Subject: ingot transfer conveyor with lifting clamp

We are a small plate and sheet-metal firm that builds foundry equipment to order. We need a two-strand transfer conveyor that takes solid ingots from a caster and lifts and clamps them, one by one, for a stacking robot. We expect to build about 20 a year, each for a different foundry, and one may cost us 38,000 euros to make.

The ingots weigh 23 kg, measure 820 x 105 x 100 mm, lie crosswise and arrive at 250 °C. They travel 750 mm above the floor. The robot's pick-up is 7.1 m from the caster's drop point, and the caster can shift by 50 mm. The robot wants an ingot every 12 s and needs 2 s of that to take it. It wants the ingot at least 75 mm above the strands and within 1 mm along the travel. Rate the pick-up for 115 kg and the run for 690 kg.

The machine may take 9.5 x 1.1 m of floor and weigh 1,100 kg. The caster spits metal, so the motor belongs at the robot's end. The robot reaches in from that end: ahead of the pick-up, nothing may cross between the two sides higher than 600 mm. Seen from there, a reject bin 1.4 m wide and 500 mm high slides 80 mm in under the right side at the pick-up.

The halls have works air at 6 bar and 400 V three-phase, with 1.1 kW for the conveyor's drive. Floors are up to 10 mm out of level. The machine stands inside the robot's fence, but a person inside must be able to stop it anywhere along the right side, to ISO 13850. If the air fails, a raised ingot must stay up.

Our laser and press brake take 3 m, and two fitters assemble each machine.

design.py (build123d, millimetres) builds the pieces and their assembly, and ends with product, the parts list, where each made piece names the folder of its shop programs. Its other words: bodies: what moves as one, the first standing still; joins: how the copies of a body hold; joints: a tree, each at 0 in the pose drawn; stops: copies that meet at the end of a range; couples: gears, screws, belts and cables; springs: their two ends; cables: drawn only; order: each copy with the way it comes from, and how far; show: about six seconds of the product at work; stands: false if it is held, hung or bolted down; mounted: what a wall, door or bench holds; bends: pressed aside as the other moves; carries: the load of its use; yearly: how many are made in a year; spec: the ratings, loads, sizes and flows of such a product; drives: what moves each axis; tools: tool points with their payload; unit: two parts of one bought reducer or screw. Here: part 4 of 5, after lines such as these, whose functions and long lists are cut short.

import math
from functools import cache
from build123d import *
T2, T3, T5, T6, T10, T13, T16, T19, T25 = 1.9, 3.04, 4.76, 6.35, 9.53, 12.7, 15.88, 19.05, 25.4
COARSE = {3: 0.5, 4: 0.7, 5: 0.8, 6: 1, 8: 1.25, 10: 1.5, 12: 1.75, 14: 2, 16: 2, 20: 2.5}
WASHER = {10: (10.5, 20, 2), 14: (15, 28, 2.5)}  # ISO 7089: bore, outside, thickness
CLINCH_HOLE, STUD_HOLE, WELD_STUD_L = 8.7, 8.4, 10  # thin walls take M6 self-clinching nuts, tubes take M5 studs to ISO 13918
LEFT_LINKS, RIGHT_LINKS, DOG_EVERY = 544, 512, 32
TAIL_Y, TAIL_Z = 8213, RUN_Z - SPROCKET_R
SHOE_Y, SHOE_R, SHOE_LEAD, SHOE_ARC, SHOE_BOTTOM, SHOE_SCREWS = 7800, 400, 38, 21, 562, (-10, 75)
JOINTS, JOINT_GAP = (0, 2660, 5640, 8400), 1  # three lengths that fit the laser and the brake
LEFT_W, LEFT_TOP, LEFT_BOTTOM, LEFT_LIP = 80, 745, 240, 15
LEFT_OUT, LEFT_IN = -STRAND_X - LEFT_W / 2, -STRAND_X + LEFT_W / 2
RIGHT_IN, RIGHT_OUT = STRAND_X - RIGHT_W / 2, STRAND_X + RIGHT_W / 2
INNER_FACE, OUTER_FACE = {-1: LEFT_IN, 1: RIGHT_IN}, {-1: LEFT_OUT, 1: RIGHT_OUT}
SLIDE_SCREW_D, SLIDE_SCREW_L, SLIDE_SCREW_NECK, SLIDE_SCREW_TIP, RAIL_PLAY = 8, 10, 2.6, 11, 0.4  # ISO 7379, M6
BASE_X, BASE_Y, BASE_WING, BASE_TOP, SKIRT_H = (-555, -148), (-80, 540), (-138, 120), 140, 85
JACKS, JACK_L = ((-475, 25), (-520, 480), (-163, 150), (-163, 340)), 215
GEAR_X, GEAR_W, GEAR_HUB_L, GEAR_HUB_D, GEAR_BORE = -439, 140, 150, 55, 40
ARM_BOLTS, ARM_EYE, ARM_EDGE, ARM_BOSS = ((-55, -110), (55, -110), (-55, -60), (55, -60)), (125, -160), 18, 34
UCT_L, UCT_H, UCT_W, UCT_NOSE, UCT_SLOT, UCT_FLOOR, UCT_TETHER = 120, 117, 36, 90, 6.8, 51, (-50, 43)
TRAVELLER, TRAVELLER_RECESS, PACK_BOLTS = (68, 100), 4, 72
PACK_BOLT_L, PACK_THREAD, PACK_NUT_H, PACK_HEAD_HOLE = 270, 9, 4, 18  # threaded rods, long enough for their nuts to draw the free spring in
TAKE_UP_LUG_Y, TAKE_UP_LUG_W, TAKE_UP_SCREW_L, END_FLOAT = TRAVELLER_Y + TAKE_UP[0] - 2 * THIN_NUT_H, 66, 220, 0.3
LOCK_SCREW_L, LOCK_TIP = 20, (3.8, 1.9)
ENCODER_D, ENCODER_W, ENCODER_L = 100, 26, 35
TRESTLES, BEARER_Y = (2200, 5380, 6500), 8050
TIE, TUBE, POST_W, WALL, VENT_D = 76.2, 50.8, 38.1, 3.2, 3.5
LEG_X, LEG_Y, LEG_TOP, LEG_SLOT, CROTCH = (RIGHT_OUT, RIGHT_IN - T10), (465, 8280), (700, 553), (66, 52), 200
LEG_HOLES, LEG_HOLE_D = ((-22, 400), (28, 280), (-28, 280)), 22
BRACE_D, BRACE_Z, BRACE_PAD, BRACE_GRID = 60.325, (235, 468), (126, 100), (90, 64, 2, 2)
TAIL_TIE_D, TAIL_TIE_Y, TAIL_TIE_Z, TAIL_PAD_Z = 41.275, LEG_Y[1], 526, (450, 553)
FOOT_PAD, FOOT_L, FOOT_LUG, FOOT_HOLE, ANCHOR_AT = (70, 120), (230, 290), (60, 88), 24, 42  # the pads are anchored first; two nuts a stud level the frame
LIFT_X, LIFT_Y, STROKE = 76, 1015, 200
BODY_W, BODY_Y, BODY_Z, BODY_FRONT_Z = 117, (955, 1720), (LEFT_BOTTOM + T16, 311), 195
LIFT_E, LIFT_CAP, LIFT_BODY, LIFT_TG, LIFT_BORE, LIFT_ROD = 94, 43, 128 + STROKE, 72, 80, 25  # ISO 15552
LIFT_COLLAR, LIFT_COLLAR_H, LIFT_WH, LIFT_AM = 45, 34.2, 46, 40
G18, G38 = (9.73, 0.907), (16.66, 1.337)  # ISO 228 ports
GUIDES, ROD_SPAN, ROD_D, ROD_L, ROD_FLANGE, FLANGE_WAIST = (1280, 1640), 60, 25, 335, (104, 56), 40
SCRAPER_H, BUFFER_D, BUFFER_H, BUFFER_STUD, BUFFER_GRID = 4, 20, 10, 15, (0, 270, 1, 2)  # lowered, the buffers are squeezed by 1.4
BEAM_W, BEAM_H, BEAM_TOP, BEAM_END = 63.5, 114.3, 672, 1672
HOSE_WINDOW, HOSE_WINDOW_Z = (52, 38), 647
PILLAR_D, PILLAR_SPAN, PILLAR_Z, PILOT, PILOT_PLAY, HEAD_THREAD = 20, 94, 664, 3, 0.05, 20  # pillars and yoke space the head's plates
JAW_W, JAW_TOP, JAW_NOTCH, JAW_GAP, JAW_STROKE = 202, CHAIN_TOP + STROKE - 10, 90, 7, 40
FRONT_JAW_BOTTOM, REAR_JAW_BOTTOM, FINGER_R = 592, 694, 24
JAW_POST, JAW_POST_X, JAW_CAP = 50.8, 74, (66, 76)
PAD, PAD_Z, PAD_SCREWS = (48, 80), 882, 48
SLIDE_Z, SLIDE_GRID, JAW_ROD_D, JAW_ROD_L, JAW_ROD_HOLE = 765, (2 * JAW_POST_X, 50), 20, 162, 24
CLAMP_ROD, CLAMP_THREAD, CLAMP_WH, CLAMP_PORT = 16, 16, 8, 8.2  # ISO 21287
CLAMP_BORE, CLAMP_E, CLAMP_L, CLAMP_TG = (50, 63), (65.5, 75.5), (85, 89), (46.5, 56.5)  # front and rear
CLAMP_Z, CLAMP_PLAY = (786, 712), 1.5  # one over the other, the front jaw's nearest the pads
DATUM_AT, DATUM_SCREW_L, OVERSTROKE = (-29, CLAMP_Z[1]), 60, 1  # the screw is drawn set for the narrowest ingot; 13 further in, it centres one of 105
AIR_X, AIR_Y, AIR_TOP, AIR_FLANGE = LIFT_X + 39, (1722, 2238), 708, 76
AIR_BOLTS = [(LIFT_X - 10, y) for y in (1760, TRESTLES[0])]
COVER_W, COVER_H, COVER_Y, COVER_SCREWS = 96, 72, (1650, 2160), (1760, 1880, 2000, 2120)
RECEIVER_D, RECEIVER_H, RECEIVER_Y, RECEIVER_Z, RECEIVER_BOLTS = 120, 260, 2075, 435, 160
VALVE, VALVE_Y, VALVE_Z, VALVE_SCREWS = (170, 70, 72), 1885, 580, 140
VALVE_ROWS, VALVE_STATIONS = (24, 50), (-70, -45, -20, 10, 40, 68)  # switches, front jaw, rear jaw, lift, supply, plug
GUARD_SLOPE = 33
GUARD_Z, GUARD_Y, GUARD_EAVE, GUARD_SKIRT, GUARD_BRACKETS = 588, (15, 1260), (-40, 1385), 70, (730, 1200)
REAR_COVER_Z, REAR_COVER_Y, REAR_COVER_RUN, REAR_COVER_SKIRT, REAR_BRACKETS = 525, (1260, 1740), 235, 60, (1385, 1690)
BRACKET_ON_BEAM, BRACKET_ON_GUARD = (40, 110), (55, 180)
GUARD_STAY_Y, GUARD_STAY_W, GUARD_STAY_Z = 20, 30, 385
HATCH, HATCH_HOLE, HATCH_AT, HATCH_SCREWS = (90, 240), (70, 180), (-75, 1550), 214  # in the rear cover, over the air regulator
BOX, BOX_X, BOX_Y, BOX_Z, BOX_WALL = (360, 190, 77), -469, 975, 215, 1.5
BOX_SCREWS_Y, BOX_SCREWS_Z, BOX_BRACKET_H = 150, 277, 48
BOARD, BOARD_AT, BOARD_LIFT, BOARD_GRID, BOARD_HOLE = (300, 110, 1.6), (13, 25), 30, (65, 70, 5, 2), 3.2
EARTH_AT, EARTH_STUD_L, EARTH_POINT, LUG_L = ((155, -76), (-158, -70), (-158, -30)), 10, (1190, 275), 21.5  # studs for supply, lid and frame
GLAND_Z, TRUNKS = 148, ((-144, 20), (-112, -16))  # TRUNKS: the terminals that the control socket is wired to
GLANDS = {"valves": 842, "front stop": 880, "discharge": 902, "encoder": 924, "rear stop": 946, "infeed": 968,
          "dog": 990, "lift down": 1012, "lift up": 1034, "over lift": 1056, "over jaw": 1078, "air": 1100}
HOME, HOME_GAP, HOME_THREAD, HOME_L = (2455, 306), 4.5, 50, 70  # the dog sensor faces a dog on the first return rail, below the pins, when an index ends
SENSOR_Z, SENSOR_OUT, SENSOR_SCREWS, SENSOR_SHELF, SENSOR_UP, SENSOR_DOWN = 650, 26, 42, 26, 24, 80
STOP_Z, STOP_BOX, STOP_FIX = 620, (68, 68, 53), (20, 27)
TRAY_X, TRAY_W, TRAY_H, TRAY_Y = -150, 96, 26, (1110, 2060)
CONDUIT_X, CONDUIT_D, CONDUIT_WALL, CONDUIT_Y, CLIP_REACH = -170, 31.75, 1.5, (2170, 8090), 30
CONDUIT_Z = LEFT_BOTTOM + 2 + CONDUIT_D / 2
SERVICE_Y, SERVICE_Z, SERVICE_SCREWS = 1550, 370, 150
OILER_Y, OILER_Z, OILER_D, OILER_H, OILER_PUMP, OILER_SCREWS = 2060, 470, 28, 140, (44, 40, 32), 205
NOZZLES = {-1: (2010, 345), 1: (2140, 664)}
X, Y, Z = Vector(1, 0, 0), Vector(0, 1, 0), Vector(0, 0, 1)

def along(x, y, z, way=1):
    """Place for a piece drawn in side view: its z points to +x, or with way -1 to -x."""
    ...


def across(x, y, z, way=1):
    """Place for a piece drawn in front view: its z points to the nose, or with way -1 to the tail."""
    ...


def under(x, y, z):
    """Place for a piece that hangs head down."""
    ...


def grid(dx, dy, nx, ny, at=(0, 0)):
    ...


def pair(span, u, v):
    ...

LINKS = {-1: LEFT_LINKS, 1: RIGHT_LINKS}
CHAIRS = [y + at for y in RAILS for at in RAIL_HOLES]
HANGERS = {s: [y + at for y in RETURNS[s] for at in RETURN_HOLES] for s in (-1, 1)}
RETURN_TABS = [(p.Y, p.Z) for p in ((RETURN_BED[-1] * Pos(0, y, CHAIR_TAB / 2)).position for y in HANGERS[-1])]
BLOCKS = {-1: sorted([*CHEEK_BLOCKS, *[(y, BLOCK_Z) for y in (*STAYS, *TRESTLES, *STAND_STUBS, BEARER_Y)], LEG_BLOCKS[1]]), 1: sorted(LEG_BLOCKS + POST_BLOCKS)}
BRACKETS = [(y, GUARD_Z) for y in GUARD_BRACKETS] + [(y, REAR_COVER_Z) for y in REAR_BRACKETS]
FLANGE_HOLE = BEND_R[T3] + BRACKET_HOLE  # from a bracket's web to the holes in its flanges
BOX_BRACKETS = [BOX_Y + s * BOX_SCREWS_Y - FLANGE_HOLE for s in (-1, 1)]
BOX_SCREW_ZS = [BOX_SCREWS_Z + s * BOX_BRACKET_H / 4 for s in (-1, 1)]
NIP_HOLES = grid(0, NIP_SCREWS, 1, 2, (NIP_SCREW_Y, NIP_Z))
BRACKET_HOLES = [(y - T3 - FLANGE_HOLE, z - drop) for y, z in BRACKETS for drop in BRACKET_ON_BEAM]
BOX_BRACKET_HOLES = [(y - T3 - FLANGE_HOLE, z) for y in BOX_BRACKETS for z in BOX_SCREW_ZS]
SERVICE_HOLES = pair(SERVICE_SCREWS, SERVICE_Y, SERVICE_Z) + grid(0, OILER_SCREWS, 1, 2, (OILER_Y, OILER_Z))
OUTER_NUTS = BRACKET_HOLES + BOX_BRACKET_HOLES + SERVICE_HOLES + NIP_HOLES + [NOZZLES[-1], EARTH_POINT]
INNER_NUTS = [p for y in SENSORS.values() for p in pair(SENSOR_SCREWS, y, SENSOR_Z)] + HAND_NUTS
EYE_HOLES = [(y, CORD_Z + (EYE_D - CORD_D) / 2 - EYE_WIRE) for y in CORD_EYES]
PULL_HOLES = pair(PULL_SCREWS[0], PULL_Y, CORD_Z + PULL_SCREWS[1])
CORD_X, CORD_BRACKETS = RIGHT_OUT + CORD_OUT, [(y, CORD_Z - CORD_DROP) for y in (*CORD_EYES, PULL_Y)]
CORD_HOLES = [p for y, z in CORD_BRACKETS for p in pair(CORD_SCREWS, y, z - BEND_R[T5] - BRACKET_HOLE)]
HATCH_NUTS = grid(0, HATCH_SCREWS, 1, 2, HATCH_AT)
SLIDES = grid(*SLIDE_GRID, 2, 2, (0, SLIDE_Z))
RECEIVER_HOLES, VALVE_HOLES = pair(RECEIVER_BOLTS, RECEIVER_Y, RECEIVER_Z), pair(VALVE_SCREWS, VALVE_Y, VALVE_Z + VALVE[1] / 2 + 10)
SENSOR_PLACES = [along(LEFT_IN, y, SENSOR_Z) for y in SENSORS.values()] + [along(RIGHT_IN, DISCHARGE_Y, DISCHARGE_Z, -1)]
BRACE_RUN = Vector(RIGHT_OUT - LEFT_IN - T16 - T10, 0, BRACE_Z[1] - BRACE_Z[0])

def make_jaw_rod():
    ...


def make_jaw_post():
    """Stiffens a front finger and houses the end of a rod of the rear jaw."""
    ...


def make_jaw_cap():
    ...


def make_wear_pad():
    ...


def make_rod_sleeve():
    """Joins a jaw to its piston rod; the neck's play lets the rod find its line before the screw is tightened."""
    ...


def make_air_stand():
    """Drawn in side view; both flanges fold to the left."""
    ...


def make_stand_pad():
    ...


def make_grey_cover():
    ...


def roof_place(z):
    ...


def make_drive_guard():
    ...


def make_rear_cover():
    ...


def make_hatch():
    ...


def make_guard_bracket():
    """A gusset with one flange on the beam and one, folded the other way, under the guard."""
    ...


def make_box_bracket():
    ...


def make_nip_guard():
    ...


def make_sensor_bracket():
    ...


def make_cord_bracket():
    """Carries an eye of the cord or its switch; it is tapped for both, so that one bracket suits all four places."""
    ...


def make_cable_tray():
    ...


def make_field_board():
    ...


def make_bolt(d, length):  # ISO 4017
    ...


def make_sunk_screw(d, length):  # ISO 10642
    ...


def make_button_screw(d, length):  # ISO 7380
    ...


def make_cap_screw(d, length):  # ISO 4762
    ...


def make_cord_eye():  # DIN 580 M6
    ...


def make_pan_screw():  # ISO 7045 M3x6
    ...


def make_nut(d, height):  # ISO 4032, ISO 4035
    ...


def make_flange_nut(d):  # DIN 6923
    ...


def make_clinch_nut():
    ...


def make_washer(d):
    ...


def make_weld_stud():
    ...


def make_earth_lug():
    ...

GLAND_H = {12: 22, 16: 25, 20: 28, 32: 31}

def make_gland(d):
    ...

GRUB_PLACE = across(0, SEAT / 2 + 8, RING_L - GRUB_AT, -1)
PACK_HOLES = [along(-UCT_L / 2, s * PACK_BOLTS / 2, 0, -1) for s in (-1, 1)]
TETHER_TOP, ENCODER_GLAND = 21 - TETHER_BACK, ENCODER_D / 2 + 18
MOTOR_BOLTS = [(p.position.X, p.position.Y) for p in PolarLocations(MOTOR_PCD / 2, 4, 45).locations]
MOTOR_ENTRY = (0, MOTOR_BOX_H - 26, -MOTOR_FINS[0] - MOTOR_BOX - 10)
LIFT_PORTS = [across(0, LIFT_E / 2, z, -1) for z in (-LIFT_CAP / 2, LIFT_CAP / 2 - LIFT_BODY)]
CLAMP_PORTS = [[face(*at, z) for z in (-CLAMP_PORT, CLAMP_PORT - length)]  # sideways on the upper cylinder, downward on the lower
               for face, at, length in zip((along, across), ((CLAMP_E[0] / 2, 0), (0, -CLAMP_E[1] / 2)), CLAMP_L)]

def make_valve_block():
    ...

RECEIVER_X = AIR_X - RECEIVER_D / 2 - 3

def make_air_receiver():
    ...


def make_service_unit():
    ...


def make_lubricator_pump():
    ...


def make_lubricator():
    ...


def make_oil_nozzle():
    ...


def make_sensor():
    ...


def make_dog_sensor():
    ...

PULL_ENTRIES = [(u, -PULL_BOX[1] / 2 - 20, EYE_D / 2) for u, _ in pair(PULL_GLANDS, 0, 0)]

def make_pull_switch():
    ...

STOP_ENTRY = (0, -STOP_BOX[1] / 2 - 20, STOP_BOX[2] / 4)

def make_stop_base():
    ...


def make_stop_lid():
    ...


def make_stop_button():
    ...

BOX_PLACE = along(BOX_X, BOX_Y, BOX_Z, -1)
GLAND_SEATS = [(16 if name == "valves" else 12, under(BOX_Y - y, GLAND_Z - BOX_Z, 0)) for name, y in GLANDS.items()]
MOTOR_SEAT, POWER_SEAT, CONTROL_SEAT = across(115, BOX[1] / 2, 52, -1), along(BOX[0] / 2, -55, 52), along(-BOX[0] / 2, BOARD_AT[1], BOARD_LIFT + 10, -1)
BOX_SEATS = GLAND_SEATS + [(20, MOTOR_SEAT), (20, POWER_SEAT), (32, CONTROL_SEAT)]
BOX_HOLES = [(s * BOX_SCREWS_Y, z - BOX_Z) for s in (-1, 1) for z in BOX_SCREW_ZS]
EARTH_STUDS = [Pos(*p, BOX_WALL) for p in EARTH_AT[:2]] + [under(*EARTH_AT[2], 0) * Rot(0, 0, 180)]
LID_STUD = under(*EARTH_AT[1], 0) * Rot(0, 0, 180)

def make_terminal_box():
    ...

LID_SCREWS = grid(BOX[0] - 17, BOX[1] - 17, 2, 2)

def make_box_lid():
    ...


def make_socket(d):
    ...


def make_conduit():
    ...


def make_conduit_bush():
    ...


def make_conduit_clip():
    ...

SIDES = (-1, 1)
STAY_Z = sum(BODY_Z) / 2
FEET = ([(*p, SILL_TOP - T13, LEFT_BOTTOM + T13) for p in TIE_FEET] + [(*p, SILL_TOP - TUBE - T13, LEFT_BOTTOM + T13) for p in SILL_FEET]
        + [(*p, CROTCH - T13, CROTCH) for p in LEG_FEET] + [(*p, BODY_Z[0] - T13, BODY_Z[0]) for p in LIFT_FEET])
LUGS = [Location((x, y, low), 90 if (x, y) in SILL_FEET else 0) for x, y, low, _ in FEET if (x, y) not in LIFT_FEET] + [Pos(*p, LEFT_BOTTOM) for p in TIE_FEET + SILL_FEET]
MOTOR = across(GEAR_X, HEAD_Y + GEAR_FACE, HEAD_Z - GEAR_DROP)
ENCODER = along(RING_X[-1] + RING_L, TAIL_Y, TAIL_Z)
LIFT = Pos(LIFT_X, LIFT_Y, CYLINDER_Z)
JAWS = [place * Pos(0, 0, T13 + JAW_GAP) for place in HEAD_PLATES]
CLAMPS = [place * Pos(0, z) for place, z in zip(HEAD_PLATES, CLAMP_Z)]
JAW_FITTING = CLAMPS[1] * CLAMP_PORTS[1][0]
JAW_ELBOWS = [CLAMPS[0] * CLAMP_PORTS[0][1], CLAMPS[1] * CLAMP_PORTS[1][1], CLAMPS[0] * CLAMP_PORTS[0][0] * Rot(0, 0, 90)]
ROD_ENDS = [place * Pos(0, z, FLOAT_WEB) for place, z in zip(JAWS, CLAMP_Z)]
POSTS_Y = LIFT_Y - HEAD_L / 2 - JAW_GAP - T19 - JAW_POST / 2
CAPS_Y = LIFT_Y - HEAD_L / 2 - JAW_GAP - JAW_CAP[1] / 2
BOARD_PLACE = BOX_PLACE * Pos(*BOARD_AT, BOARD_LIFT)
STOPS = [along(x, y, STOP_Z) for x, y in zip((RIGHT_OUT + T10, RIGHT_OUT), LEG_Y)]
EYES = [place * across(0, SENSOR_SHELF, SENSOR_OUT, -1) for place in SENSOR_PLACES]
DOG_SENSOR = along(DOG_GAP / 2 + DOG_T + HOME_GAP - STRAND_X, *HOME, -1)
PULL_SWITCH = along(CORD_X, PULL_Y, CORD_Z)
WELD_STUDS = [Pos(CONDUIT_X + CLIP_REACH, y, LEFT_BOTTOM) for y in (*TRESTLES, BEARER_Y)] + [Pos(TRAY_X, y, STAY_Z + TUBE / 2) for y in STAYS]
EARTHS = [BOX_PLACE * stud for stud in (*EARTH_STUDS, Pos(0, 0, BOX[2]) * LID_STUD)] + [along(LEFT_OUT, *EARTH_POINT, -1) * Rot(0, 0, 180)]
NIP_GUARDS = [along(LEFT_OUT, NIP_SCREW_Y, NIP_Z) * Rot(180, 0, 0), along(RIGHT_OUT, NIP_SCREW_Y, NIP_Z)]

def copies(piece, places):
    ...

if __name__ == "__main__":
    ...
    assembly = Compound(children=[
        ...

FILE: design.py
        *copies(make_jaw_post(), [Pos(LIFT_X + s * JAW_POST_X, POSTS_Y, FRONT_JAW_BOTTOM + T10) for s in SIDES]),  # Jaw post
        *copies(make_jaw_cap(), [Pos(LIFT_X + s * JAW_POST_X, CAPS_Y, z) for z in (FRONT_JAW_BOTTOM, JAW_TOP - T10) for s in SIDES]),  # Jaw cap
        *copies(make_jaw_rod(), [place * Pos(-s * SLIDE_GRID[0] / 2, SLIDE_Z + s * SLIDE_GRID[1] / 2) for place in JAWS for s in SIDES]),  # Jaw rod
        *copies(make_wear_pad(), [place * under(s * JAW_POST_X, PAD_Z, 0) for place in JAWS for s in SIDES]),  # Wear pad
        *copies(make_sunk_screw(8, 25), [place * under(*p, -T16) for place in JAWS for p in grid(2 * JAW_POST_X, PAD_SCREWS, 2, 2, (0, PAD_Z))]),  # Pad screw
        *copies(make_rod_sleeve(), [place * Pos(0, 0, CLAMP_WH) for place in CLAMPS]),  # Rod sleeve
        *copies(make_washer(10), ROD_ENDS),  # Rod washer
        *copies(make_button_screw(10, 35), [place * Pos(0, 0, WASHER[10][2]) for place in ROD_ENDS]),  # Rod screw

        Pos(*AIR_BOLTS[1], LEFT_BOTTOM) * make_stand_pad(),  # Stand pad-1
        along(AIR_X, 0, 0) * make_air_stand(),  # Air stand-1
        *copies(make_clinch_nut(), [along(AIR_X + T5, *p) for p in RECEIVER_HOLES + VALVE_HOLES] + [under(LIFT_X, y, AIR_TOP - T5) for y in COVER_SCREWS]),  # Stand nut
        *copies(make_bolt(10, 16), [Pos(*p, BODY_Z[0] + T5) for p in AIR_BOLTS]),  # Air stand bolt
        Pos(RECEIVER_X, RECEIVER_Y, RECEIVER_Z) * make_air_receiver(),  # Air receiver-1
        *copies(make_bolt(6, 16), [along(AIR_X - 6, *p, -1) for p in RECEIVER_HOLES]),  # Receiver bolt
        along(AIR_X, VALVE_Y, VALVE_Z, -1) * make_valve_block(),  # Valve block-1
        *copies(make_button_screw(6, 16), [along(AIR_X - 5, *p, -1) for p in VALVE_HOLES]),  # Valve screw
        Pos(LIFT_X, 0, AIR_TOP) * make_grey_cover(),  # Grey cover-1
        *copies(make_button_screw(6, 12), [Pos(LIFT_X, y, AIR_TOP + T2) for y in COVER_SCREWS]),  # Cover screw
        along(LEFT_OUT, SERVICE_Y, SERVICE_Z, -1) * make_service_unit(),  # Service unit-1
        along(LEFT_OUT, OILER_Y, OILER_Z, -1) * make_lubricator(),  # Lubricator-1
        along(LEFT_OUT, OILER_Y, OILER_Z, -1) * make_lubricator_pump(),  # Lubricator pump-1
        *copies(make_button_screw(6, 10), [along(LEFT_OUT - 3, *p, -1) for p in SERVICE_HOLES]),  # Service screw
        *copies(make_oil_nozzle(), [along(OUTER_FACE[s], *NOZZLES[s], s) for s in SIDES]),  # Oil nozzle

        roof_place(GUARD_Z) * make_drive_guard(),  # Drive guard-1
        roof_place(REAR_COVER_Z) * make_rear_cover(),  # Rear cover-1
        roof_place(REAR_COVER_Z) * Pos(*HATCH_AT, T2) * make_hatch(),  # Hatch-1
        *copies(make_clinch_nut(), [roof_place(REAR_COVER_Z) * under(*p, 0) for p in HATCH_NUTS]),  # Hatch nut
        *copies(make_button_screw(6, 10), [roof_place(REAR_COVER_Z) * Pos(*p, 2 * T2) for p in HATCH_NUTS]),  # Hatch screw
        *copies(make_guard_bracket(), [across(LEFT_OUT, y, z) for y, z in BRACKETS]),  # Guard bracket
        *copies(make_clinch_nut(), [roof_place(z) * under(-at, y + FLANGE_HOLE, -T3) for y, z in BRACKETS for at in BRACKET_ON_GUARD]),  # Guard nut
        *copies(make_button_screw(6, 10), [along(LEFT_OUT - T3, *p, -1) for p in BRACKET_HOLES + BOX_BRACKET_HOLES]),  # Bracket screw
        *copies(make_button_screw(6, 10), [roof_place(z) * Pos(-at, y + FLANGE_HOLE, T2) for y, z in BRACKETS for at in BRACKET_ON_GUARD]),  # Guard screw
        along(BASE_X[0] - T2, GUARD_STAY_Y, GUARD_STAY_Z, -1) * make_button_screw(6, 10),  # Guard screw
        *copies(make_nip_guard(), NIP_GUARDS),  # Nip guard
        *copies(make_button_screw(6, 10), [along(LEFT_OUT - T2, *p, -1) for p in NIP_HOLES]),  # Left nip screw
        *copies(make_button_screw(6, 8), [along(RIGHT_OUT + T2, *p) for p in NIP_HOLES]),  # Right nip screw

        *copies(make_box_bracket(), [across(LEFT_OUT, y, BOX_SCREWS_Z) for y in BOX_BRACKETS]),  # Box bracket
        *copies(make_clinch_nut(), [along(BOX_X + T3, y + FLANGE_HOLE, z) for y in BOX_BRACKETS for z in BOX_SCREW_ZS]),  # Box nut
        BOX_PLACE * make_terminal_box(),  # Terminal box-1
        *copies(make_button_screw(6, 10), [BOX_PLACE * Pos(*p, BOX_WALL) for p in BOX_HOLES]),  # Box screw
        BOARD_PLACE * make_field_board(),  # Field board-1
        *copies(make_pan_screw(), [BOX_PLACE * Pos(*p, BOARD_LIFT + BOARD[2]) for p in grid(*BOARD_GRID, BOARD_AT)]),  # Board screw
        BOX_PLACE * Pos(0, 0, BOX[2]) * make_box_lid(),  # Box lid-1
        *copies(make_button_screw(6, 8), [BOX_PLACE * Pos(*p, BOX[2] + BOX_WALL) for p in LID_SCREWS]),  # Lid screw
        *copies(make_earth_lug(), EARTHS),  # Earth lug
        *copies(make_flange_nut(6), [place * Pos(0, 0, 0.8) for place in EARTHS[:-1]]),  # Earth nut
        EARTHS[-1] * Pos(0, 0, 0.8) * make_button_screw(6, 8),  # Earth screw-1
        *copies(make_gland(12), [BOX_PLACE * seat for _, seat in GLAND_SEATS[1:]]),  # Signal gland
        BOX_PLACE * GLAND_SEATS[0][1] * make_gland(16),  # Valve gland-1
        BOX_PLACE * MOTOR_SEAT * make_gland(20),  # Motor gland-1
        BOX_PLACE * POWER_SEAT * make_socket(20),  # Power socket-1
        BOX_PLACE * CONTROL_SEAT * make_socket(32),  # Control socket-1
        *copies(make_sensor_bracket(), SENSOR_PLACES),  # Sensor bracket
        *copies(make_button_screw(6, 10), [place * Pos(*p, T3) for place in SENSOR_PLACES for p in pair(SENSOR_SCREWS, 0, 0)]),  # Sensor screw

        *copies(make_sensor(), EYES),  # Sensor
        *copies(make_nut(18, 4), EYES + [place * under(0, 0, -T3) for place in EYES]),  # Sensor nut
        DOG_SENSOR * make_dog_sensor(),  # Dog sensor-1
        *copies(make_nut(18, 4), [along(LEFT_IN, *HOME), along(LEFT_IN - T3, *HOME, -1)]),  # Sensor nut
        *copies(make_stop_base(), STOPS),  # Stop base
        *copies(make_cap_screw(4, 8), [place * Pos(s * STOP_FIX[0], s * STOP_FIX[1], 2.5) for place in STOPS for s in SIDES]),  # Stop screw
        *copies(make_stop_lid(), [place * under(0, 0, STOP_BOX[2]) for place in STOPS]),  # Stop lid
        *copies(make_stop_button(), [place * Pos(0, 0, STOP_BOX[2]) for place in STOPS]),  # Stop button
        PULL_SWITCH * make_pull_switch(),  # Pull switch-1
        *copies(make_cap_screw(4, 8), [along(CORD_X + 2.5, *p) for p in PULL_HOLES]),  # Stop screw
        *copies(make_cord_eye(), [along(CORD_X, *p) * Rot(0, 0, 90) for p in EYE_HOLES]),  # Cord eye
        *copies(make_cord_bracket(), [Pos(RIGHT_OUT, *p) for p in CORD_BRACKETS]),  # Cord bracket
        *copies(make_button_screw(6, 10), [along(RIGHT_OUT + T5, *p) for p in CORD_HOLES]),  # Cord screw
        Pos(TRAY_X, 0, STAY_Z + TUBE / 2) * make_cable_tray(),  # Cable tray-1
        *copies(make_weld_stud(), WELD_STUDS),  # Weld stud
        *copies(make_flange_nut(5), [place * Pos(0, 0, T2) for place in WELD_STUDS[4:]]),  # Tray nut
        across(CONDUIT_X, CONDUIT_Y[0], CONDUIT_Z, -1) * make_conduit(),  # Conduit-1
        *copies(make_conduit_bush(), [across(CONDUIT_X, y, CONDUIT_Z, -s) for s, y in zip(SIDES, CONDUIT_Y)]),  # Conduit bush
        *copies(make_conduit_clip(), [across(CONDUIT_X, y, CONDUIT_Z) for y in (*TRESTLES, BEARER_Y)]),  # Conduit clip
        *copies(make_flange_nut(5), [place * Pos(0, 0, 2) for place in WELD_STUDS[:4]]),  # Clip nut
    ])


# ---------------------------------------------------------------- the product

def some(name, *numbers):
    return [f"{name}-{n}" for n in numbers]


def run(name, first, last):
    return some(name, *range(first, last + 1))


def one(*names):
    return [f"{name}-1" for name in names]


def made(material, finish, *names):
    return {name: {"folder": name.lower().replace(" ", "_").replace("-", "_"), "material": material, "finish": finish} for name in names}


def standard(size, *names):
    return {name: {"bought": size, "finish": "zinc steel"} for name in names}


def unit(bought, material, finish, grams, *threads):
    return {"bought": bought, "material": material, "finish": finish, "grams": grams, "threads": list(threads)}


def spot(place, *point):
    return [round(v, 3) for v in (place * Pos(*point)).position]


def thread(d, length, place=Location(), pitch=None, male=False):
    """A thread that starts at a place and runs down its z."""
    return {"male": male, "d": d, "pitch": pitch or COARSE[d], "from": spot(place, 0, 0, 0), "to": spot(place, 0, 0, -length)}


STEEL, FREE_CUTTING = "mild steel S235", "free-cutting steel 11SMnPb30"
BLUE, SLATE, YELLOW, PALE, DARK = "#6f8ca0 paint", "#4d6373 paint", "#d6c552 paint", "#c3cbd9 paint", "#2c373d paint"
SECTIONS = ("head", "middle", "tail")
CHAINS = {s: f"roller chain 20B-1, straight plates, {LINKS[s]} pitches, a forked dog every {DOG_EVERY}, riveting link, 95 kN" for s in SIDES}
FLANGE_UNIT = "flanged bearing unit UCF210, shaft 50, sealed"
TAKE_UP_UNIT = "take-up bearing unit, narrow slot, UC210 insert, shaft 50"
IDLER_UNIT = "double-row ball bearing 3204-2RS C3, 20 x 47 x 20.6"
GEAR_UNIT = "helical-bevel gearbox 64.97 to 1, 707 N m, hollow shaft 40, input IEC 90 B14"
MOTOR_UNIT = "IEC brake motor 90S B14, 1.1 kW, 1420 rpm, 400 V 2.6 A, spring-applied brake 10 N m"
LIFT_UNIT = "ISO air cylinder 80 x 200, magnetic piston, cushioned, FKM seals, 3016 N at 6 bar"
JAW_UNIT = "compact air cylinder 50 x 40, inside thread M10, FKM seals, 1178 N at 6 bar"
DATUM_UNIT = "compact air cylinder 63 x 40, inside thread M10, FKM seals, 1870 N at 6 bar"
OILER_UNIT = "self-contained chain lubricator 60 ml, two outlets"
STOP_UNIT = "emergency stop station 68 x 68, 40 mm head, 2 NC, with gland"

pieces = {
    **made(STEEL, BLUE, *[f"Left {k} {side}" for k in SECTIONS for side in ("outer", "inner")], "Left chair", "Left hanger", "Bolting block",
           "Pedestal base", "Pedestal skirt", "Outer cheek", "Inner cheek", "Nose plate", "Pedestal rib", "Torque lug", "Hand cover"),
    **made(STEEL, SLATE, *[f"Right {k} {side}" for k in SECTIONS for side in ("outer", "inner")], "Right chair", "Right hanger", "Narrow block", "Shoe bearer",
           "Take-up guide", "Take-up lug", "Short tie", "Cross tie", "Tail bearer", "Post", "Post head", "Post ledge", "Gusset", "Cleat", "Foot lug", "Stand pad",
           "Stand sill", "Stand rail", "Stand post", "Stand stub", "Forked leg", "Rear leg", "Front brace", "Brace pad", "Tail tie", "Tail tie pad"),
    **made(STEEL, YELLOW, "Body side", "Body front", "Cylinder plate", "Guide seat", "Body sole", "Body stay", "Stand seat", "Carriage beam", "Beam cap",
           "Beam flange", "Rod flange", "Head plate", "Rear head plate", "Head side", "Yoke", "Anvil", "Front jaw", "Rear jaw", "Jaw post", "Jaw cap"),
    **made(STEEL, PALE, "Drive guard", "Rear cover", "Hatch", "Grey cover", "Nip guard"),
    **made(STEEL, DARK, "Guide plate", "Air stand", "Torque arm", "Guard bracket", "Box bracket", "Sensor bracket", "Cord bracket", "Conduit"),
    **made(STEEL, "zinc steel", "Splice plate", "Splice bar", "Sole plate", "Foot pad", "Travelling nut", "Cable tray", "Cheek shim", "Cleat shim"),
    **made("wear steel 450 HB", "steel", "Wear rail", "Return rail", "Return shoe", "Wear pad"),
    **made("alloy steel 42CrMo4", "blackened steel", "Sprocket", "Nose idler", "Snub idler"),
    **made("steel C45", "blackened steel", "Head shaft", "Tail shaft", "Left axle", "Right axle"),
    **made("hardened shaft steel", "chrome", "Lift guide rod", "Jaw rod"),
    **made(FREE_CUTTING, "blackened steel", "Long spacer", "Head spacer", "Middle spacer", "Short spacer", "Left axle sleeve", "Right axle sleeve", "End washer", "Spring seat", "Rod sleeve",
           "Guide sleeve", "Head pillar"),
    **made("spring steel", "blackened steel", "Take-up spring"),
    **made("FR4", "green", "Field board"),
    **made("wear steel 450 HB", "steel", "Sag shoe"),
    **made(STEEL, BLUE, "Sag hanger"),
    **standard("ISO4017 M5x35", "Sag screw"),
    **standard("ISO4017 M5x40", "Return screw"),
    **standard("ISO4017 M6x16", "Receiver bolt"),
    **standard("ISO4017 M8x12", "Left splice bolt"),
    **standard("ISO4017 M8x20", "Motor bolt"),
    **standard("ISO4017 M8x35", "Flange bolt"),
    **standard(f"ROD M8x{PACK_BOLT_L}", "Spring bolt"),
    **standard("ISO4017 M10x16", "Air stand bolt"),
    **standard("ISO4017 M10x20", "Right splice bolt", "Brace bolt"),
    **standard("ISO4017 M10x25", "Arm bolt"),
    **standard("ISO4017 M10x35", "Guide bolt"),
    **standard(f"ISO4017 M10x{DATUM_SCREW_L}", "Datum screw"),
    **standard("ISO4017 M12x20", "Axle bolt"),
    **standard("ISO4017 M12x25", "Cleat bolt"),
    **standard("ISO4017 M12x30", "Post bolt", "Leg bolt", "Tie bolt"),
    **standard("ISO4017 M12x35", "Cheek bolt"),
    **standard("ISO4017 M14x35", "Bearing bolt"),
    **standard("ISO4017 M16x60", "Torque bolt"),
    **standard(f"ISO4017 M20x{TAKE_UP_SCREW_L}", "Take-up screw"),
    **standard("ISO10642 M5x20", "Anvil screw"),
    **standard("ISO10642 M5x30", "Rail screw"),
    **standard("ISO10642 M8x25", "Jaw cylinder screw", "Pad screw", "Head screw"),
    **standard("ISO10642 M10x25", "End screw", "Lift cylinder screw"),
    **standard("ISO7380 M6x8", "Right nip screw", "Lid screw", "Earth screw"),
    **standard("ISO7380 M6x10", "Service screw", "Bracket screw", "Guard screw", "Left nip screw", "Box screw", "Sensor screw", "Front screw", "Hand cover screw", "Hatch screw", "Cord screw"),
    **standard("ISO7380 M6x12", "Cover screw"),
    **standard("ISO7380 M6x16", "Valve screw"),
    **standard("ISO7380 M6x25", "Shoe screw"),
    **standard("ISO7380 M6x30", "Tether screw"),
    **standard("ISO7380 M10x35", "Rod screw"),
    **standard("ISO4762 M4x8", "Stop screw"),
    **standard("ISO4762 M8x12", "End stop screw"),
    **standard("ISO7045 M3x6", "Board screw"),
    **standard("ISO4026 M8x8", "Grub screw"),
    **standard(f"ROD M20x{JACK_L}", "Jack stud"),
    **standard(f"ROD M20x{FOOT_L[0]}", "Foot stud"),
    **standard(f"ROD M20x{FOOT_L[1]}", "Long foot stud"),
    **standard("ISO4032 M10", "Datum nut"),
    **standard("ISO4032 M20", "Jack nut", "Foot nut"),
    **standard("ISO4035 M8", "Spring bolt nut"),
    **standard("ISO4035 M20", "Thrust nut"),
    **standard("ISO4035 M20x1.5", "Piston nut"),
    **standard("CLINCH M6", "Outer web nut", "Inner web nut", "Guard nut", "Box nut", "Stand nut", "Hatch nut"),
    **standard("ISO7089 M10", "Rod washer"),
    **standard("ISO7089 M14", "Bearing washer"),
    **standard("GLAND M12", "Signal gland"),
    **standard("GLAND M16", "Valve gland"),
    "Motor gland": unit("EMC cable gland M20 x 1.5, 7 to 13 mm", "brass", "nickel", 40, thread(20, 8, pitch=1.5, male=True)),
    "Hose gland": unit("cable gland M32 x 1.5 with a six-hole insert, 4 x 6 and 2 x 3 mm", "brass", "nickel", 120, thread(32, 8, pitch=1.5, male=True)),
    "Weld stud": unit("weld stud M5 x 10, ISO 13918 PT, steel 4.8", STEEL, "copper", 1.5, thread(5, WELD_STUD_L - 1, Pos(0, 0, WELD_STUD_L), male=True)),
    **{name: unit(f"serrated flange nut M{d}, class 8, DIN 6923", "steel", "zinc steel", grams, thread(d, d, Pos(0, 0, d))) for name, d, grams in (("Tray nut", 5, 2), ("Clip nut", 5, 2), ("Earth nut", 6, 3.4))},
    "Lock screw": unit("brass-tipped lock screw M8, 20 long", "steel", "blackened steel", 5.4, thread(8, LOCK_SCREW_L - LOCK_TIP[1], male=True)),
    "Earth lug": unit("crimp ring terminal M6, 1.5-2.5 mm2", "copper", "tin", 1.2),
    "Conduit bush": unit("push-on end bush for 32 mm conduit", "PA6", "black plastic", 3),
    "Conduit clip": unit("P-clip for 32 mm conduit, rubber lined", "steel", "zinc steel", 30),
    "Floor anchor": unit("wedge anchor M12 with nut and washer, set 70 deep", "steel", "zinc steel", 50),
    "Slide screw": unit("shoulder screw 8 x 10, M6, ISO 7379, 12.9", "steel", "blackened steel", 11, thread(6, SLIDE_SCREW_TIP - SLIDE_SCREW_NECK, Pos(0, 0, -SLIDE_SCREW_NECK), male=True)),
    "Cord eye": unit("eye bolt M6, DIN 580", "steel", "zinc steel", 45, thread(6, 13, male=True)),
    "Grease nipple": unit("grease nipple M6, DIN 71412 A", "steel", "zinc steel", 3, thread(6, 5.5, male=True)),
    "Left chain": unit(CHAINS[-1], "steel", "blackened steel", 62000),
    "Left dogs": unit(CHAINS[-1], "steel", "grey steel", 1910),
    "Right chain": unit(CHAINS[1], "steel", "blackened steel", 58400),
    "Right dogs": unit(CHAINS[1], "steel", "grey steel", 1790),
    "Sprocket key": unit("parallel key DIN6885 B 14 x 9 x 32", "steel C45", "bright steel", 32),
    "Gearbox key": unit("parallel key DIN6885 B 12 x 8 x 100", "steel C45", "bright steel", 75),
    "Head bearing": unit(FLANGE_UNIT, "cast iron", "#4a2c30 paint", 2100),
    "Head inner ring": unit(FLANGE_UNIT, "bearing steel 100Cr6", "bright steel", 351, thread(8, 8, GRUB_PLACE)),
    "Take-up bearing": unit(TAKE_UP_UNIT, "cast iron", DARK, 2300, thread(6, 10, Pos(*UCT_TETHER, UCT_W / 2)), *[thread(8, 12, p) for p in PACK_HOLES]),  # tapped to order
    "Tail inner ring": unit(TAKE_UP_UNIT, "bearing steel 100Cr6", "bright steel", 351, thread(8, 8, GRUB_PLACE)),
    "Idler bearing": unit(IDLER_UNIT, "bearing steel 100Cr6", "bright steel", 110),
    "Idler inner ring": unit(IDLER_UNIT, "bearing steel 100Cr6", "bright steel", 50),
    "Circlip": {**unit("bore circlip DIN 472 47 x 1.75", "spring steel", "blackened steel", 6.5), "flexible": True},
    "Gearbox": unit(GEAR_UNIT, "cast iron", DARK, 23500, *[thread(10, 14, under(*p, -GEAR_W / 2)) for p in ARM_BOLTS]),
    "Gearbox output": unit(GEAR_UNIT, "steel", "steel", 6000),
    "Gearbox input": unit(GEAR_UNIT, "steel", "steel", 1500),
    "Motor": unit(MOTOR_UNIT, "aluminium", DARK, 11000, *[thread(8, 14, Pos(*p)) for p in MOTOR_BOLTS]),
    "Motor brake": unit(MOTOR_UNIT, "steel", "zinc steel", 2200),
    "Motor cowl": unit(MOTOR_UNIT, "mild steel", "black paint", 600),
    "Motor shaft": unit(MOTOR_UNIT, "steel C45", "steel", 1350),
    "Torque bush": unit("rubber-metal bush 16 x 40 x 40", "rubber", "black rubber", 130),
    "Encoder": unit("hollow-shaft encoder, bore 50, 1024 pulses, 24 V", "aluminium", "black paint", 450),
    "Encoder hub": unit("hollow-shaft encoder, bore 50, 1024 pulses, 24 V", "stainless steel", "steel", 240),
    "Lift bush": unit("linear ball bearing KH2540, 25 x 35 x 40, sealed, 1990 N", "bearing steel 100Cr6", "bright steel", 66),
    "Jaw bush": unit("flanged composite dry bush 20 x 23 x 11.5, flange 30, PTFE lined", "mild steel strip with sintered bronze and PTFE lining", "tin", 12),
    "Scraper": unit("rod scraper 25 x 35 x 4, FKM", "rubber FKM", "black rubber", 3),
    "Jaw scraper": unit("rod scraper 20 x 26 x 4, FKM", "rubber FKM", "black rubber", 2),
    "Buffer": unit("stop buffer 20 x 10 with stud M6 x 15", "rubber", "black rubber", 8.5, thread(6, BUFFER_STUD, male=True)),
    "Lift cylinder": unit(LIFT_UNIT, "aluminium", "anodised aluminium", 3200, *[thread(10, 16, Pos(*p)) for p in grid(LIFT_TG, LIFT_TG, 2, 2)], *[thread(G38[0], 9, p, G38[1]) for p in LIFT_PORTS]),
    "Lift piston": unit(LIFT_UNIT, "chromed steel C45", "chrome", 1520, thread(20, LIFT_AM, Pos(0, 0, LIFT_WH + STROKE + LIFT_AM), 1.5, True)),
    **{name: unit(bought, "aluminium", "aluminium", grams, *[thread(8, 14, Pos(*p)) for p in grid(square, square, 2, 2)], *[thread(G18[0], 9, p, G18[1]) for p in ports])
       for name, bought, grams, square, ports in zip(("Jaw cylinder", "Datum cylinder"), (JAW_UNIT, DATUM_UNIT), (654, 879), CLAMP_TG, CLAMP_PORTS)},
    "Jaw piston": unit(JAW_UNIT, "stainless steel", "stainless steel", 118, thread(10, CLAMP_THREAD, Pos(0, 0, CLAMP_WH))),
    "Datum piston": unit(DATUM_UNIT, "stainless steel", "stainless steel", 121, thread(10, CLAMP_THREAD, Pos(0, 0, CLAMP_WH))),
    "Lift fitting": unit("push-in throttle fitting G3/8, 8 mm tube", "brass", "nickel", 35, thread(G38[0], 6, pitch=G38[1], male=True)),
    "Lift elbow": unit("push-in throttle elbow G3/8, 8 mm tube, swivelling", "brass", "nickel", 45, thread(G38[0], 6, pitch=G38[1], male=True)),
    "Jaw fitting": unit("push-in throttle fitting G1/8, 6 mm tube", "brass", "nickel", 14, thread(G18[0], 6, pitch=G18[1], male=True)),
    "Jaw elbow": unit("push-in throttle elbow G1/8, 6 mm tube, swivelling", "brass", "nickel", 20, thread(G18[0], 6, pitch=G18[1], male=True)),
    "Lift switch": unit("clip-in cylinder switch, PNP, 24 V", "PA6", "black plastic", 6),
    "Jaw switch": unit("clip-in cylinder switch, two points, PNP, 24 V", "PA6", "black plastic", 6),
    "Valve block": unit("valve block, 24 V 3 W coils: dump valve at its inlet, three 5/3 valves that exhaust in the middle, pilot check valves with bleed buttons for the lift, "
                        "silencer, two switch sockets, 14-pole plug", "aluminium", DARK, 2000),
    "Air receiver": unit("air receiver 2 l, 11 bar, with drain and push-in ports", "steel", "#44555e paint", 2600),
    "Service unit": unit("air filter-regulator G3/8 with lockable shut-off valve and pressure switch", "aluminium", "aluminium", 1100),
    "Lubricator": unit(OILER_UNIT, "PA6", "white plastic", 100),
    "Lubricator pump": unit(OILER_UNIT, "PA6", "#3a4a55 plastic", 120),
    "Oil nozzle": unit("drip nozzle M6 for 4 mm tube", "brass", "nickel", 15, thread(6, 7, male=True)),
    "Sensor": unit("diffuse photoelectric sensor M18 x 1, PNP, 24 V, with M12 plug", "PBT", "#4fb39b plastic", 60, thread(18, SENSOR_UP + 45, Pos(0, 0, SENSOR_UP), 1, True)),
    "Dog sensor": unit("inductive sensor M18 x 1, range 8, PNP, 24 V, to 180 C, with M12 plug", "stainless steel", "steel", 70, thread(18, HOME_THREAD, pitch=1, male=True)),
    "Sensor nut": unit("sensor lock nut M18 x 1", "brass", "nickel", 8, thread(18, 4, Pos(0, 0, 4), 1)),
    "Pull switch": unit("latching pull-cord stop switch, 2 NC, 24 V, with two glands", "PA6", "yellow plastic", 220),
    "Stop base": unit(STOP_UNIT, "ABS", "grey plastic", 80),
    "Stop lid": unit(STOP_UNIT, "ABS", "yellow plastic", 40),
    "Stop button": unit(STOP_UNIT, "PA6", "red plastic", 28),
    "Terminal box": unit("steel terminal box 360 x 190 x 77, IP66", "steel", SLATE, 2000, *[thread(d, 8, seat, 1.5) for d, seat in BOX_SEATS],
                         *[thread(3, 8, Pos(*p, BOARD_LIFT)) for p in grid(*BOARD_GRID, BOARD_AT)], *[thread(6, 9, Pos(*p, BOX[2])) for p in LID_SCREWS],
                         *[thread(6, EARTH_STUD_L, stud * Pos(0, 0, EARTH_STUD_L), male=True) for stud in EARTH_STUDS]),  # bosses and studs are fitted to order
    "Box lid": unit("gasketed lid for terminal box 360 x 190", "steel", PALE, 820, thread(6, EARTH_STUD_L, LID_STUD * Pos(0, 0, EARTH_STUD_L), male=True)),
    "Power socket": unit("keyed power socket M23, 6 poles, 630 V 20 A, thread M20 x 1.5", "brass", "nickel", 70, thread(20, 8, pitch=1.5, male=True)),
    "Control socket": unit("keyed signal socket, 32 poles, 50 V 5 A, thread M32 x 1.5", "brass", "nickel", 130, thread(32, 8, pitch=1.5, male=True)),
}
pieces["Travelling nut"]["threads"] = [thread(20, T25 - TRAVELLER_RECESS, under(0, 0, 0))]
pieces["Rear jaw"]["threads"] = [thread(10, T19, Pos(*DATUM_AT, T19))]


def on_section(k, name, ys):
    return [f"{name}-{n}" for n, y in enumerate(ys, 1) if JOINTS[k] < y < JOINTS[k + 1]]


def joined(how, these, those):
    return [[a, b, how] for a in these for b in those]


def paired(how, these, those):
    return [[a, b, how] for a, b in zip(these, those)]


SKINS = {s: [one(f"{hand} {k} outer", f"{hand} {k} inner") for k in SECTIONS] for s, hand in zip(SIDES, ("Left", "Right"))}
RIBS = {-1: [on_section(k, "Left chair", CHAIRS) + on_section(k, "Left hanger", [y for y, _ in RETURN_TABS]) + on_section(k, "Bolting block", [y for y, _ in BLOCKS[-1]]) for k in range(3)],
        1: [on_section(k, "Right chair", CHAIRS) + on_section(k, "Right hanger", HANGERS[1]) + on_section(k, "Narrow block", [y for y, _ in BLOCKS[1]]) + on_section(k, "Shoe bearer", [SHOE_Y] * 2) for k in range(3)]}
TIES = ["Short tie-1", "Cross tie-1", "Cross tie-2", "Tail bearer-1"]
CHEEKS, BODY_SIDES, HEAD_WALLS = one("Outer cheek", "Inner cheek"), some("Body side", 1, 2), one("Head plate", "Rear head plate")
JAW_DRIVES = one("Jaw cylinder", "Jaw piston"), one("Datum cylinder", "Datum piston")
FOOT_STUDS = run("Long foot stud", 1, 7) + some("Foot stud", 1, 2) + some("Long foot stud", 8, 9)
FOOT_TIES = [TIES[n] for n in (0, 0, 1, 1, 2, 2, 3)]
ROOF_WAY = Z.rotate(Axis.Y, -GUARD_SLOPE)
# Each sheet with its clinch nuts, and the side that they are pressed in from
CLINCHED = [*[(SKINS[-1][k][0], on_section(k, "Outer web nut", [y for y, _ in OUTER_NUTS]), X) for k in (0, 2)],
            *[(SKINS[-1][k][1], on_section(k, "Inner web nut", [y for y, _ in INNER_NUTS]), -X) for k in range(3)],
            *[(f"Guard bracket-{n}", run("Guard nut", 2 * n - 1, 2 * n), -ROOF_WAY) for n in (1, 2, 3, 4)],
            *[(f"Box bracket-{n}", run("Box nut", 2 * n - 1, 2 * n), X) for n in (1, 2)],
            ("Air stand-1", run("Stand nut", 1, 4), X), ("Air stand-1", run("Stand nut", 5, 8), -Z), ("Rear cover-1", some("Hatch nut", 1, 2), -ROOF_WAY)]

# Welds are MAG, but for the M5 studs, which are shot on; tabs and threaded rods are plug-welded from outside and ground flush.
# Screws in shafts, axles, rails, drive and lift go in with medium thread-locking compound, the guide sleeves with retaining compound.
joins = [
    *[j for s in SIDES for k in range(3) for j in joined("weld", RIBS[s][k], SKINS[s][k])],
    *joined("weld", some("Sag hanger", 1, 2), SKINS[-1][0]),
    *joined("weld", some("Take-up guide", 1, 2) + ["Take-up lug-1"], one("Left tail inner")),
    *joined("weld", some("Take-up guide", 3, 4) + ["Take-up lug-2"], one("Right tail inner")),
    *paired("weld", run("Take-up guide", 1, 4), some("Take-up lug", 1, 1, 2, 2)),
    *joined("weld", run("Jack stud", 1, 4), one("Sole plate")),
    *joined("weld", CHEEKS + one("Pedestal skirt", "Nose plate", "Pedestal rib", "Torque lug"), one("Pedestal base")),
    *joined("weld", CHEEKS + one("Pedestal rib"), one("Nose plate")),
    *paired("weld", FOOT_STUDS, run("Foot pad", 1, len(FEET))),
    *paired("weld", run("Foot lug", 1, len(LUGS)), FOOT_TIES[:5] + one("Stand sill", "Stand sill", "Forked leg", "Rear leg") + FOOT_TIES),
    *paired("weld", run("Post", 1, 3), TIES),
    *paired("weld", run("Post head", 1, 3), run("Post", 1, 3)),
    *paired("weld", run("Post ledge", 1, 3), run("Post head", 1, 3)),
    *paired("weld", run("Cleat", 1, 12), [t for t in TIES for _ in SIDES] + some("Stand stub", 1, 2) + some("Body stay", 1, 2)),
    *joined("weld", one("Gusset"), ["Post-3", TIES[2]]),
    *joined("weld", TIES[2:] + run("Stand post", 1, 3), one("Stand sill")),
    *joined("weld", run("Stand post", 1, 3) + some("Stand stub", 1, 2), one("Stand rail")),
    ["Stand pad-1", TIES[0], "weld"],
    *joined("weld", one("Front brace"), one("Forked leg", "Brace pad")),
    *joined("weld", one("Tail tie"), one("Rear leg", "Tail tie pad")),
    *joined("weld", one("Cylinder plate", "Stand seat") + some("Guide seat", 1, 2) + some("Body sole", 1, 2), BODY_SIDES),
    *joined("weld", some("Body stay", 1, 2), BODY_SIDES[:1]),
    ["Head side-1", "Anvil-1", "weld"],
    *joined("weld", one("Carriage beam"), one("Beam flange", "Rod flange", "Beam cap")),
    *joined("weld", some("Jaw post", 1, 2), one("Front jaw")),
    *paired("weld", run("Jaw cap", 1, 4), some("Jaw post", 1, 2, 1, 2)),
    *paired("weld", run("Weld stud", 1, 6), TIES + some("Body stay", 1, 2)),
    *[j for sheet, nuts, _ in CLINCHED for j in joined("press", nuts, [sheet])],  # clinched: the sheet flows into the nut's groove
    *paired("press", run("Idler bearing", 1, 3), ["Nose idler-1", "Snub idler-1", "Nose idler-2"]),
    *joined("glue", run("Guide sleeve", 1, 4), one("Guide plate")),
    *paired("press", run("Lift bush", 1, 8) + run("Scraper", 1, 4), 3 * run("Guide sleeve", 1, 4)),
    *joined("press", run("Lift guide rod", 1, 4), one("Rod flange")),
    *paired("press", run("Jaw rod", 1, 4), one("Front jaw", "Front jaw", "Rear jaw", "Rear jaw")),
    *[j for name in ("Jaw bush", "Jaw scraper") for j in paired("press", run(name, 1, 8), [plate for plate in HEAD_WALLS for _ in SLIDES])],
    ["Torque bush-1", "Torque arm-1", "press"],
    *joined("clamp", some("Lift switch", 1, 2), one("Lift cylinder")),
    *paired("clamp", some("Jaw switch", 1, 2), one("Jaw cylinder", "Datum cylinder")),
    *joined("press", some("Conduit bush", 1, 2), one("Conduit")),
    *joined("clamp", run("Conduit clip", 1, 4), one("Conduit")),
]


def jaw_set(n):
    return (JAW_DRIVES[n - 1][1:] + some("Rod sleeve", n) + some("Rod washer", n) + some("Rod screw", n)
            + run("Jaw rod", 2 * n - 1, 2 * n) + run("Wear pad", 2 * n - 1, 2 * n) + run("Pad screw", 4 * n - 3, 4 * n))


IDLER_WHEELS = {"left nose": "Nose idler-1", "snub": "Snub idler-1", "right nose": "Nose idler-2"}
bodies = {
    "frame": one("Sole plate"),
    "head": one("Head shaft", "Sprocket", "Sprocket key", "Gearbox key", "Gearbox output", "Long spacer", "Head spacer", "End washer", "End screw") + some("Head inner ring", 1, 2) + some("Grub screw", 1, 2),
    "rotor": one("Motor shaft", "Gearbox input"),
    "take-up": some("Travelling nut", 1, 2),  # each side is set and yields by itself
    "follow-up": (some("Take-up bearing", 1, 2) + some("Spring seat", 1, 2) + some("Take-up spring", 1, 2) + run("Spring bolt", 1, 4) + run("Spring bolt nut", 1, 12)
                  + one("Encoder", "Tether screw")),
    "left screw": ["Take-up screw-1"] + some("Thrust nut", 1, 3),
    "right screw": ["Take-up screw-2"] + some("Thrust nut", 2, 4),
    "tail": (one("Tail shaft", "Middle spacer", "Short spacer", "Encoder hub") + some("Tail inner ring", 1, 2) + some("Grub screw", 3, 4)
             + [c for name in ("Sprocket", "Sprocket key", "End washer", "End screw") for c in some(name, 2, 3)]),
    **{name: [wheel, f"Idler bearing-{n}", f"Circlip-{n}"] for n, (name, wheel) in enumerate(IDLER_WHEELS.items(), 1)},
    "carriage": (one("Carriage beam", "Beam flange", "Beam cap", "Rod flange", "Hose gland", "Head side", "Yoke", "Anvil", "Lift piston", "Jaw cylinder", "Datum cylinder") + HEAD_WALLS
                 + [c for name in ("Head pillar", "Buffer", "Piston nut", "Jaw switch") for c in some(name, 1, 2)] + one("Jaw fitting") + run("Jaw elbow", 1, 3)
                 + [c for name in ("Lift guide rod", "Head screw", "Flange bolt", "Anvil screw") for c in run(name, 1, 4)]
                 + [c for name in ("Jaw bush", "Jaw scraper", "Jaw cylinder screw") for c in run(name, 1, 8)]),
    "front jaw": one("Front jaw") + some("Jaw post", 1, 2) + run("Jaw cap", 1, 4) + jaw_set(1),
    "rear jaw": one("Rear jaw", "Datum screw", "Datum nut") + jaw_set(2),
}


def joint(name, kind, on, place, axis, moves=None, **more):
    return {"name": name, "type": kind, "on": on, "moves": moves or name, "at": spot(place, 0, 0, 0), "axis": list(axis), **more}


def lead(d, finish, *corners):
    """A cable or hose along corners (x, y, z, and a body if not the frame), each rounded to four diameters."""
    points, owners = [Vector(*c[:3]) for c in corners], [c[3] if len(c) > 3 else "frame" for c in corners]
    ways = [(b - a).normalized() for a, b in zip(points, points[1:])]
    through = [(owners[0], points[0], ways[0])]
    for owner, corner, before, after in zip(owners[1:], points[1:], ways, ways[1:]):
        back = 4 * d * math.tan(math.radians(before.get_angle(after)) / 2)
        through += [(owner, corner - before * back, before), (owner, corner + after * back, after)]
    through.append((owners[-1], points[-1], ways[-1]))
    return {"d": d, "finish": finish, "through": [[owner, [round(v, 2) for v in p], [round(v, 4) for v in way]] for owner, p, way in through]}


CABLE, EARTH, HOSE, OIL_LINE = "black rubber", "#9db530 plastic", "#2a3138 plastic", "grey plastic"
TERMINAL_X, TERMINAL_Z = BOX_X - BOARD_LIFT - BOARD[2] - 4.5, BOX_Z + BOARD_AT[1] - BOARD[1] / 2
TRAY_Z, PORT_Z, LOOP_Z = STAY_Z + TUBE / 2 + 10, VALVE_Z - VALVE[1] / 2 - 2, 410
DOG_LANE = TRAY_X + 24


def from_board(name, x):
    """From a lead's terminal out through its gland and under the left beam."""
    y = GLANDS[name]
    return (TERMINAL_X, y, TERMINAL_Z + 1), (TERMINAL_X, y, GLAND_Z), (x, y, GLAND_Z)


def to_tray(name, x):
    return *from_board(name, x), (x, GLANDS[name], TRAY_Z)


def to_tail(name, lane, dx, dz, y):
    """Along the tray and through the conduit."""
    x, z = CONDUIT_X + dx, CONDUIT_Z + dz
    return *to_tray(name, lane), (lane, TRAY_Y[1] + 20, TRAY_Z), (x, CONDUIT_Y[0] - 25, z), (x, y, z)


def up_the_brace(name, x, dy):
    """Forward to the front brace and up its back."""
    rise = lambda at: (at, LEG_Y[0] + dy, BRACE_Z[1] - 31 - (RIGHT_OUT - at) * BRACE_RUN.Z / BRACE_RUN.X)
    return *from_board(name, x), (x, LEG_Y[0] + 140, GLAND_Z), rise(x), rise(RIGHT_IN - 30)


def through_leg(n):
    """Out through a leg's upper hole."""
    y, z = LEG_Y[n] + LEG_HOLES[0][0], LEG_HOLES[0][1]
    return (LEG_X[n] - 45, y, z), (spot(STOPS[n], *STOP_ENTRY)[0] + 6, y, z)


def into(place, entry, reach):
    """Up into a gland."""
    return [spot(place * Pos(*entry), 0, y, 0) for y in (-reach, 0)]


def to_pull_switch(n):
    """From the right beam out under the switch's bracket and up into a gland."""
    below, gland = into(PULL_SWITCH, PULL_ENTRIES[n], 30)
    return (RIGHT_OUT + 20, *below[1:]), below, gland


def plug(n):
    return spot(EYES[n], 0, 0, -SENSOR_DOWN)


def to_valve(station, row, z):
    x, y = AIR_X - VALVE_ROWS[row], VALVE_Y + VALVE_STATIONS[station]
    return (x, y, z), (x, y, PORT_Z)


def from_head(d, finish, corners, in_window, in_gland, station, row, ahead=0):
    """Through the carriage beam and its gland, then in a free loop to the valve block."""
    (x, z), (gx, gz) = [(LIFT_X + dx, HOSE_WINDOW_Z + dz) for dx, dz in (in_window, in_gland)]
    drop = BEAM_END + 72 + in_gland[1]
    way = (*corners, (x, corners[-1][1] + ahead, z), (x, GUIDES[0], z), (gx, GUIDES[1], gz), (gx, drop, gz), (gx, drop, gz - 30))
    hose = lead(d, finish, *[(*c, "carriage") for c in way])
    turn, port = to_valve(station, row, LOOP_Z)
    hose["through"] += lead(d, finish, ((gx + turn[0]) / 2, (drop + turn[1]) / 2, LOOP_Z), turn, port)["through"]  # the loop's bottom sinks by half the stroke
    return hose


def round_pillar(d, finish, corners, in_window, *onward):
    """Down beside the cylinders, then outside a pillar and under it."""
    x, y, z = corners[-1]
    outside = LIFT_X + math.copysign(PILLAR_SPAN / 2 + PILLAR_D, x - LIFT_X)
    down = [(x, y, CLAMP_Z[1] + 20), (outside, y, CLAMP_Z[1] - 20)] if z > CLAMP_Z[1] else [(outside, y, z)]
    return from_head(d, finish, [*corners, *down, (outside, y, HOSE_WINDOW_Z + in_window[1])], in_window, *onward)


def jaw_leads():
    switches = [place * Pos(-side / 2, 0, -length / 2) for place, side, length in zip(CLAMPS, CLAMP_E, CLAMP_L)]
    return [round_pillar(6, HOSE, [spot(JAW_ELBOWS[2], 0, 8, 12)], (10, -10), (3, -4), 1, 0),
            round_pillar(6, HOSE, [spot(JAW_ELBOWS[0], 0, y, 12) for y in (8, 43)], (18, -2), (3, 2), 1, 1),
            round_pillar(3, CABLE, [spot(switches[0], x, 0, 0) for x in (0, -15)], (-19, 4), (-1.5, 6.5), 0, 1),
            from_head(6, HOSE, [spot(JAW_FITTING, 0, 0, 8)], (0, -14), (-3, -4), 2, 0),
            from_head(6, HOSE, [spot(JAW_ELBOWS[1], 0, y, 12) for y in (8, 26)], (-11, -3), (-3, 2), 2, 1, ahead=36),
            round_pillar(3, CABLE, [spot(switches[1], 0, 0, 0)], (10, 4), (1.5, 6.5), 0, 0)]


def from_lug(n, reach):
    return [spot(EARTHS[n], 0, LUG_L + y, 2.5) for y in (0, reach)]


LOW_PORT, HIGH_PORT = spot(LIFT * LIFT_PORTS[1], 0, 12, 16), spot(LIFT * LIFT_PORTS[0], 0, 0, 10)
MOTOR_END = spot(MOTOR, *(Vector(*MOTOR_ENTRY) - Z * GLAND_H[20]))
ENCODER_END = spot(ENCODER, -ENCODER_GLAND, 0, ENCODER_L / 2)
OILER_X, OILER_END, SERVICE_X = LEFT_OUT - OILER_PUMP[2] / 2, OILER_Z - (OILER_H + OILER_PUMP[1]) / 2, LEFT_OUT - 35

# Supplies, from the separate cabinet with its isolator and breakers:
#   400 V three-phase, 2.6 A (4 A peak), 1.5 kW inverter with overload trip -> power socket -> screened 4G1.5 + 2 x 0.75 -> motor
#   protective earth -> power socket -> the motor cable's earth core, and 2.5 mm2 to a stud in the box; the lid and the left beam are bonded from studs of their own
#   24 V, 1.1 A, brake contactor -> the same socket and cable's pair -> motor brake
#   24 V DC, 0.5 A -> control socket -> field board, fuse 1 A -> four eyes, dog sensor, two lift switches, encoder (A, B), pressure switch, valve block's two jaw switches; each returns to a PLC input
#   24 V through the safety relay -> PLC outputs, 0.13 A each -> field board, clamp diodes -> 14-core lead to six valve coils and the dump valve
#   stop circuit: two channels through both buttons, the pull-cord switch and the fence's gate switch, in series -> safety relay, which cuts the inverter's torque, the brake and all seven coils
# Works air, 6 bar -> service unit -> receiver -> dump valve -> three valves -> cylinders. A stop shuts the receiver off and exhausts the jaws;
# check valves hold the lift, and their bleed buttons let it down through its throttle.
# The dog sensor homes the chain and zeroes the encoder at each index. The chain runs only with the lift down, its torque limited by the inverter;
# the lift rises only with the chain at rest and the eye over the open rear jaw clear; the rear jaw shuts before the front one.
# Leads are tied to tray, brace and tubes every 300; the ties aren't drawn
cables = [
    lead(3, EARTH, *from_lug(0, 16.5), *[spot(BOX_PLACE * POWER_SEAT, 5, 0, z) for z in (EARTH_AT[0][0] - BOX[0] / 2, 0)]),
    lead(3, EARTH, *from_lug(1, 45), *from_lug(3, 45)[::-1]),
    lead(3, EARTH, *from_lug(2, 20), *from_lug(4, 25)[::-1]),
    lead(10, "orange rubber", spot(BOX_PLACE * POWER_SEAT, 0, 0, 0), spot(BOX_PLACE, MOTOR_SEAT.position.X, *tuple(POWER_SEAT.position)[1:]), spot(BOX_PLACE * MOTOR_SEAT, 0, 0, 55),
         (MOTOR_END[0], BOX_Y - BOX[0] / 2, MOTOR_END[2]), MOTOR_END),
    *[lead(6, CABLE, *[spot(BOX_PLACE * CONTROL_SEAT, 4 * s, 0, -z) for z in (0, 16)], *[spot(BOARD_PLACE, x - ahead, y, BOARD[2] + 4.5) for ahead in (14, 4)]) for s, (x, y) in zip(SIDES, TRUNKS)],
    lead(8, CABLE, *to_tray("valves", TRAY_X + 36), (TRAY_X + 36, VALVE_Y - 30, TRAY_Z), (TRAY_X + 36, VALVE_Y + VALVE_STATIONS[5], 375), *to_valve(5, 0, 375)),
    lead(5, CABLE, *from_board("air", SERVICE_X), (SERVICE_X, SERVICE_Y + 30, GLAND_Z), (SERVICE_X, SERVICE_Y + 30, SERVICE_Z - 60)),
    lead(6, CABLE, *up_the_brace("front stop", -125, 30), *through_leg(0), *into(STOPS[0], STOP_ENTRY, 20)),
    lead(6, CABLE, *to_tail("rear stop", TRAY_X - 10, 6, -5, TAIL_TIE_Y), (CONDUIT_X + 6, TAIL_TIE_Y, TAIL_TIE_Z - 26), (LEG_X[1] - 120, TAIL_TIE_Y, TAIL_TIE_Z - 26),
         *through_leg(1), *to_pull_switch(0)),
    lead(6, CABLE, *to_pull_switch(1)[::-1], *into(STOPS[1], STOP_ENTRY, 40)),
    lead(6, CABLE, *to_tail("encoder", TRAY_X + 12, 0, 6, CONDUIT_Y[1] + 50), (ENCODER_END[0], CONDUIT_Y[1] + 50, 360), (ENCODER_END[0], CONDUIT_Y[1] - 170, 440),
         (ENCODER_END[0], ENCODER_END[1] - 60, TAIL_Z, "follow-up"), (*ENCODER_END, "follow-up")),
    *[lead(5, CABLE, *from_board(name, plug(n)[0]), (*plug(n)[:2], TRAY_Z), plug(n)) for n, name in enumerate(("over lift", "over jaw"))],
    lead(5, CABLE, *to_tray("dog", DOG_LANE), (DOG_LANE, TRAY_Y[1] + 20, TRAY_Z), (DOG_LANE, *HOME), spot(DOG_SENSOR, 0, 0, -HOME_L)),
    lead(5, CABLE, *to_tail("infeed", TRAY_X - 22, -6, -5, CONDUIT_Y[1] + 35), (plug(2)[0], CONDUIT_Y[1] + 35, TRAY_Z), (*plug(2)[:2], TRAY_Z), plug(2)),
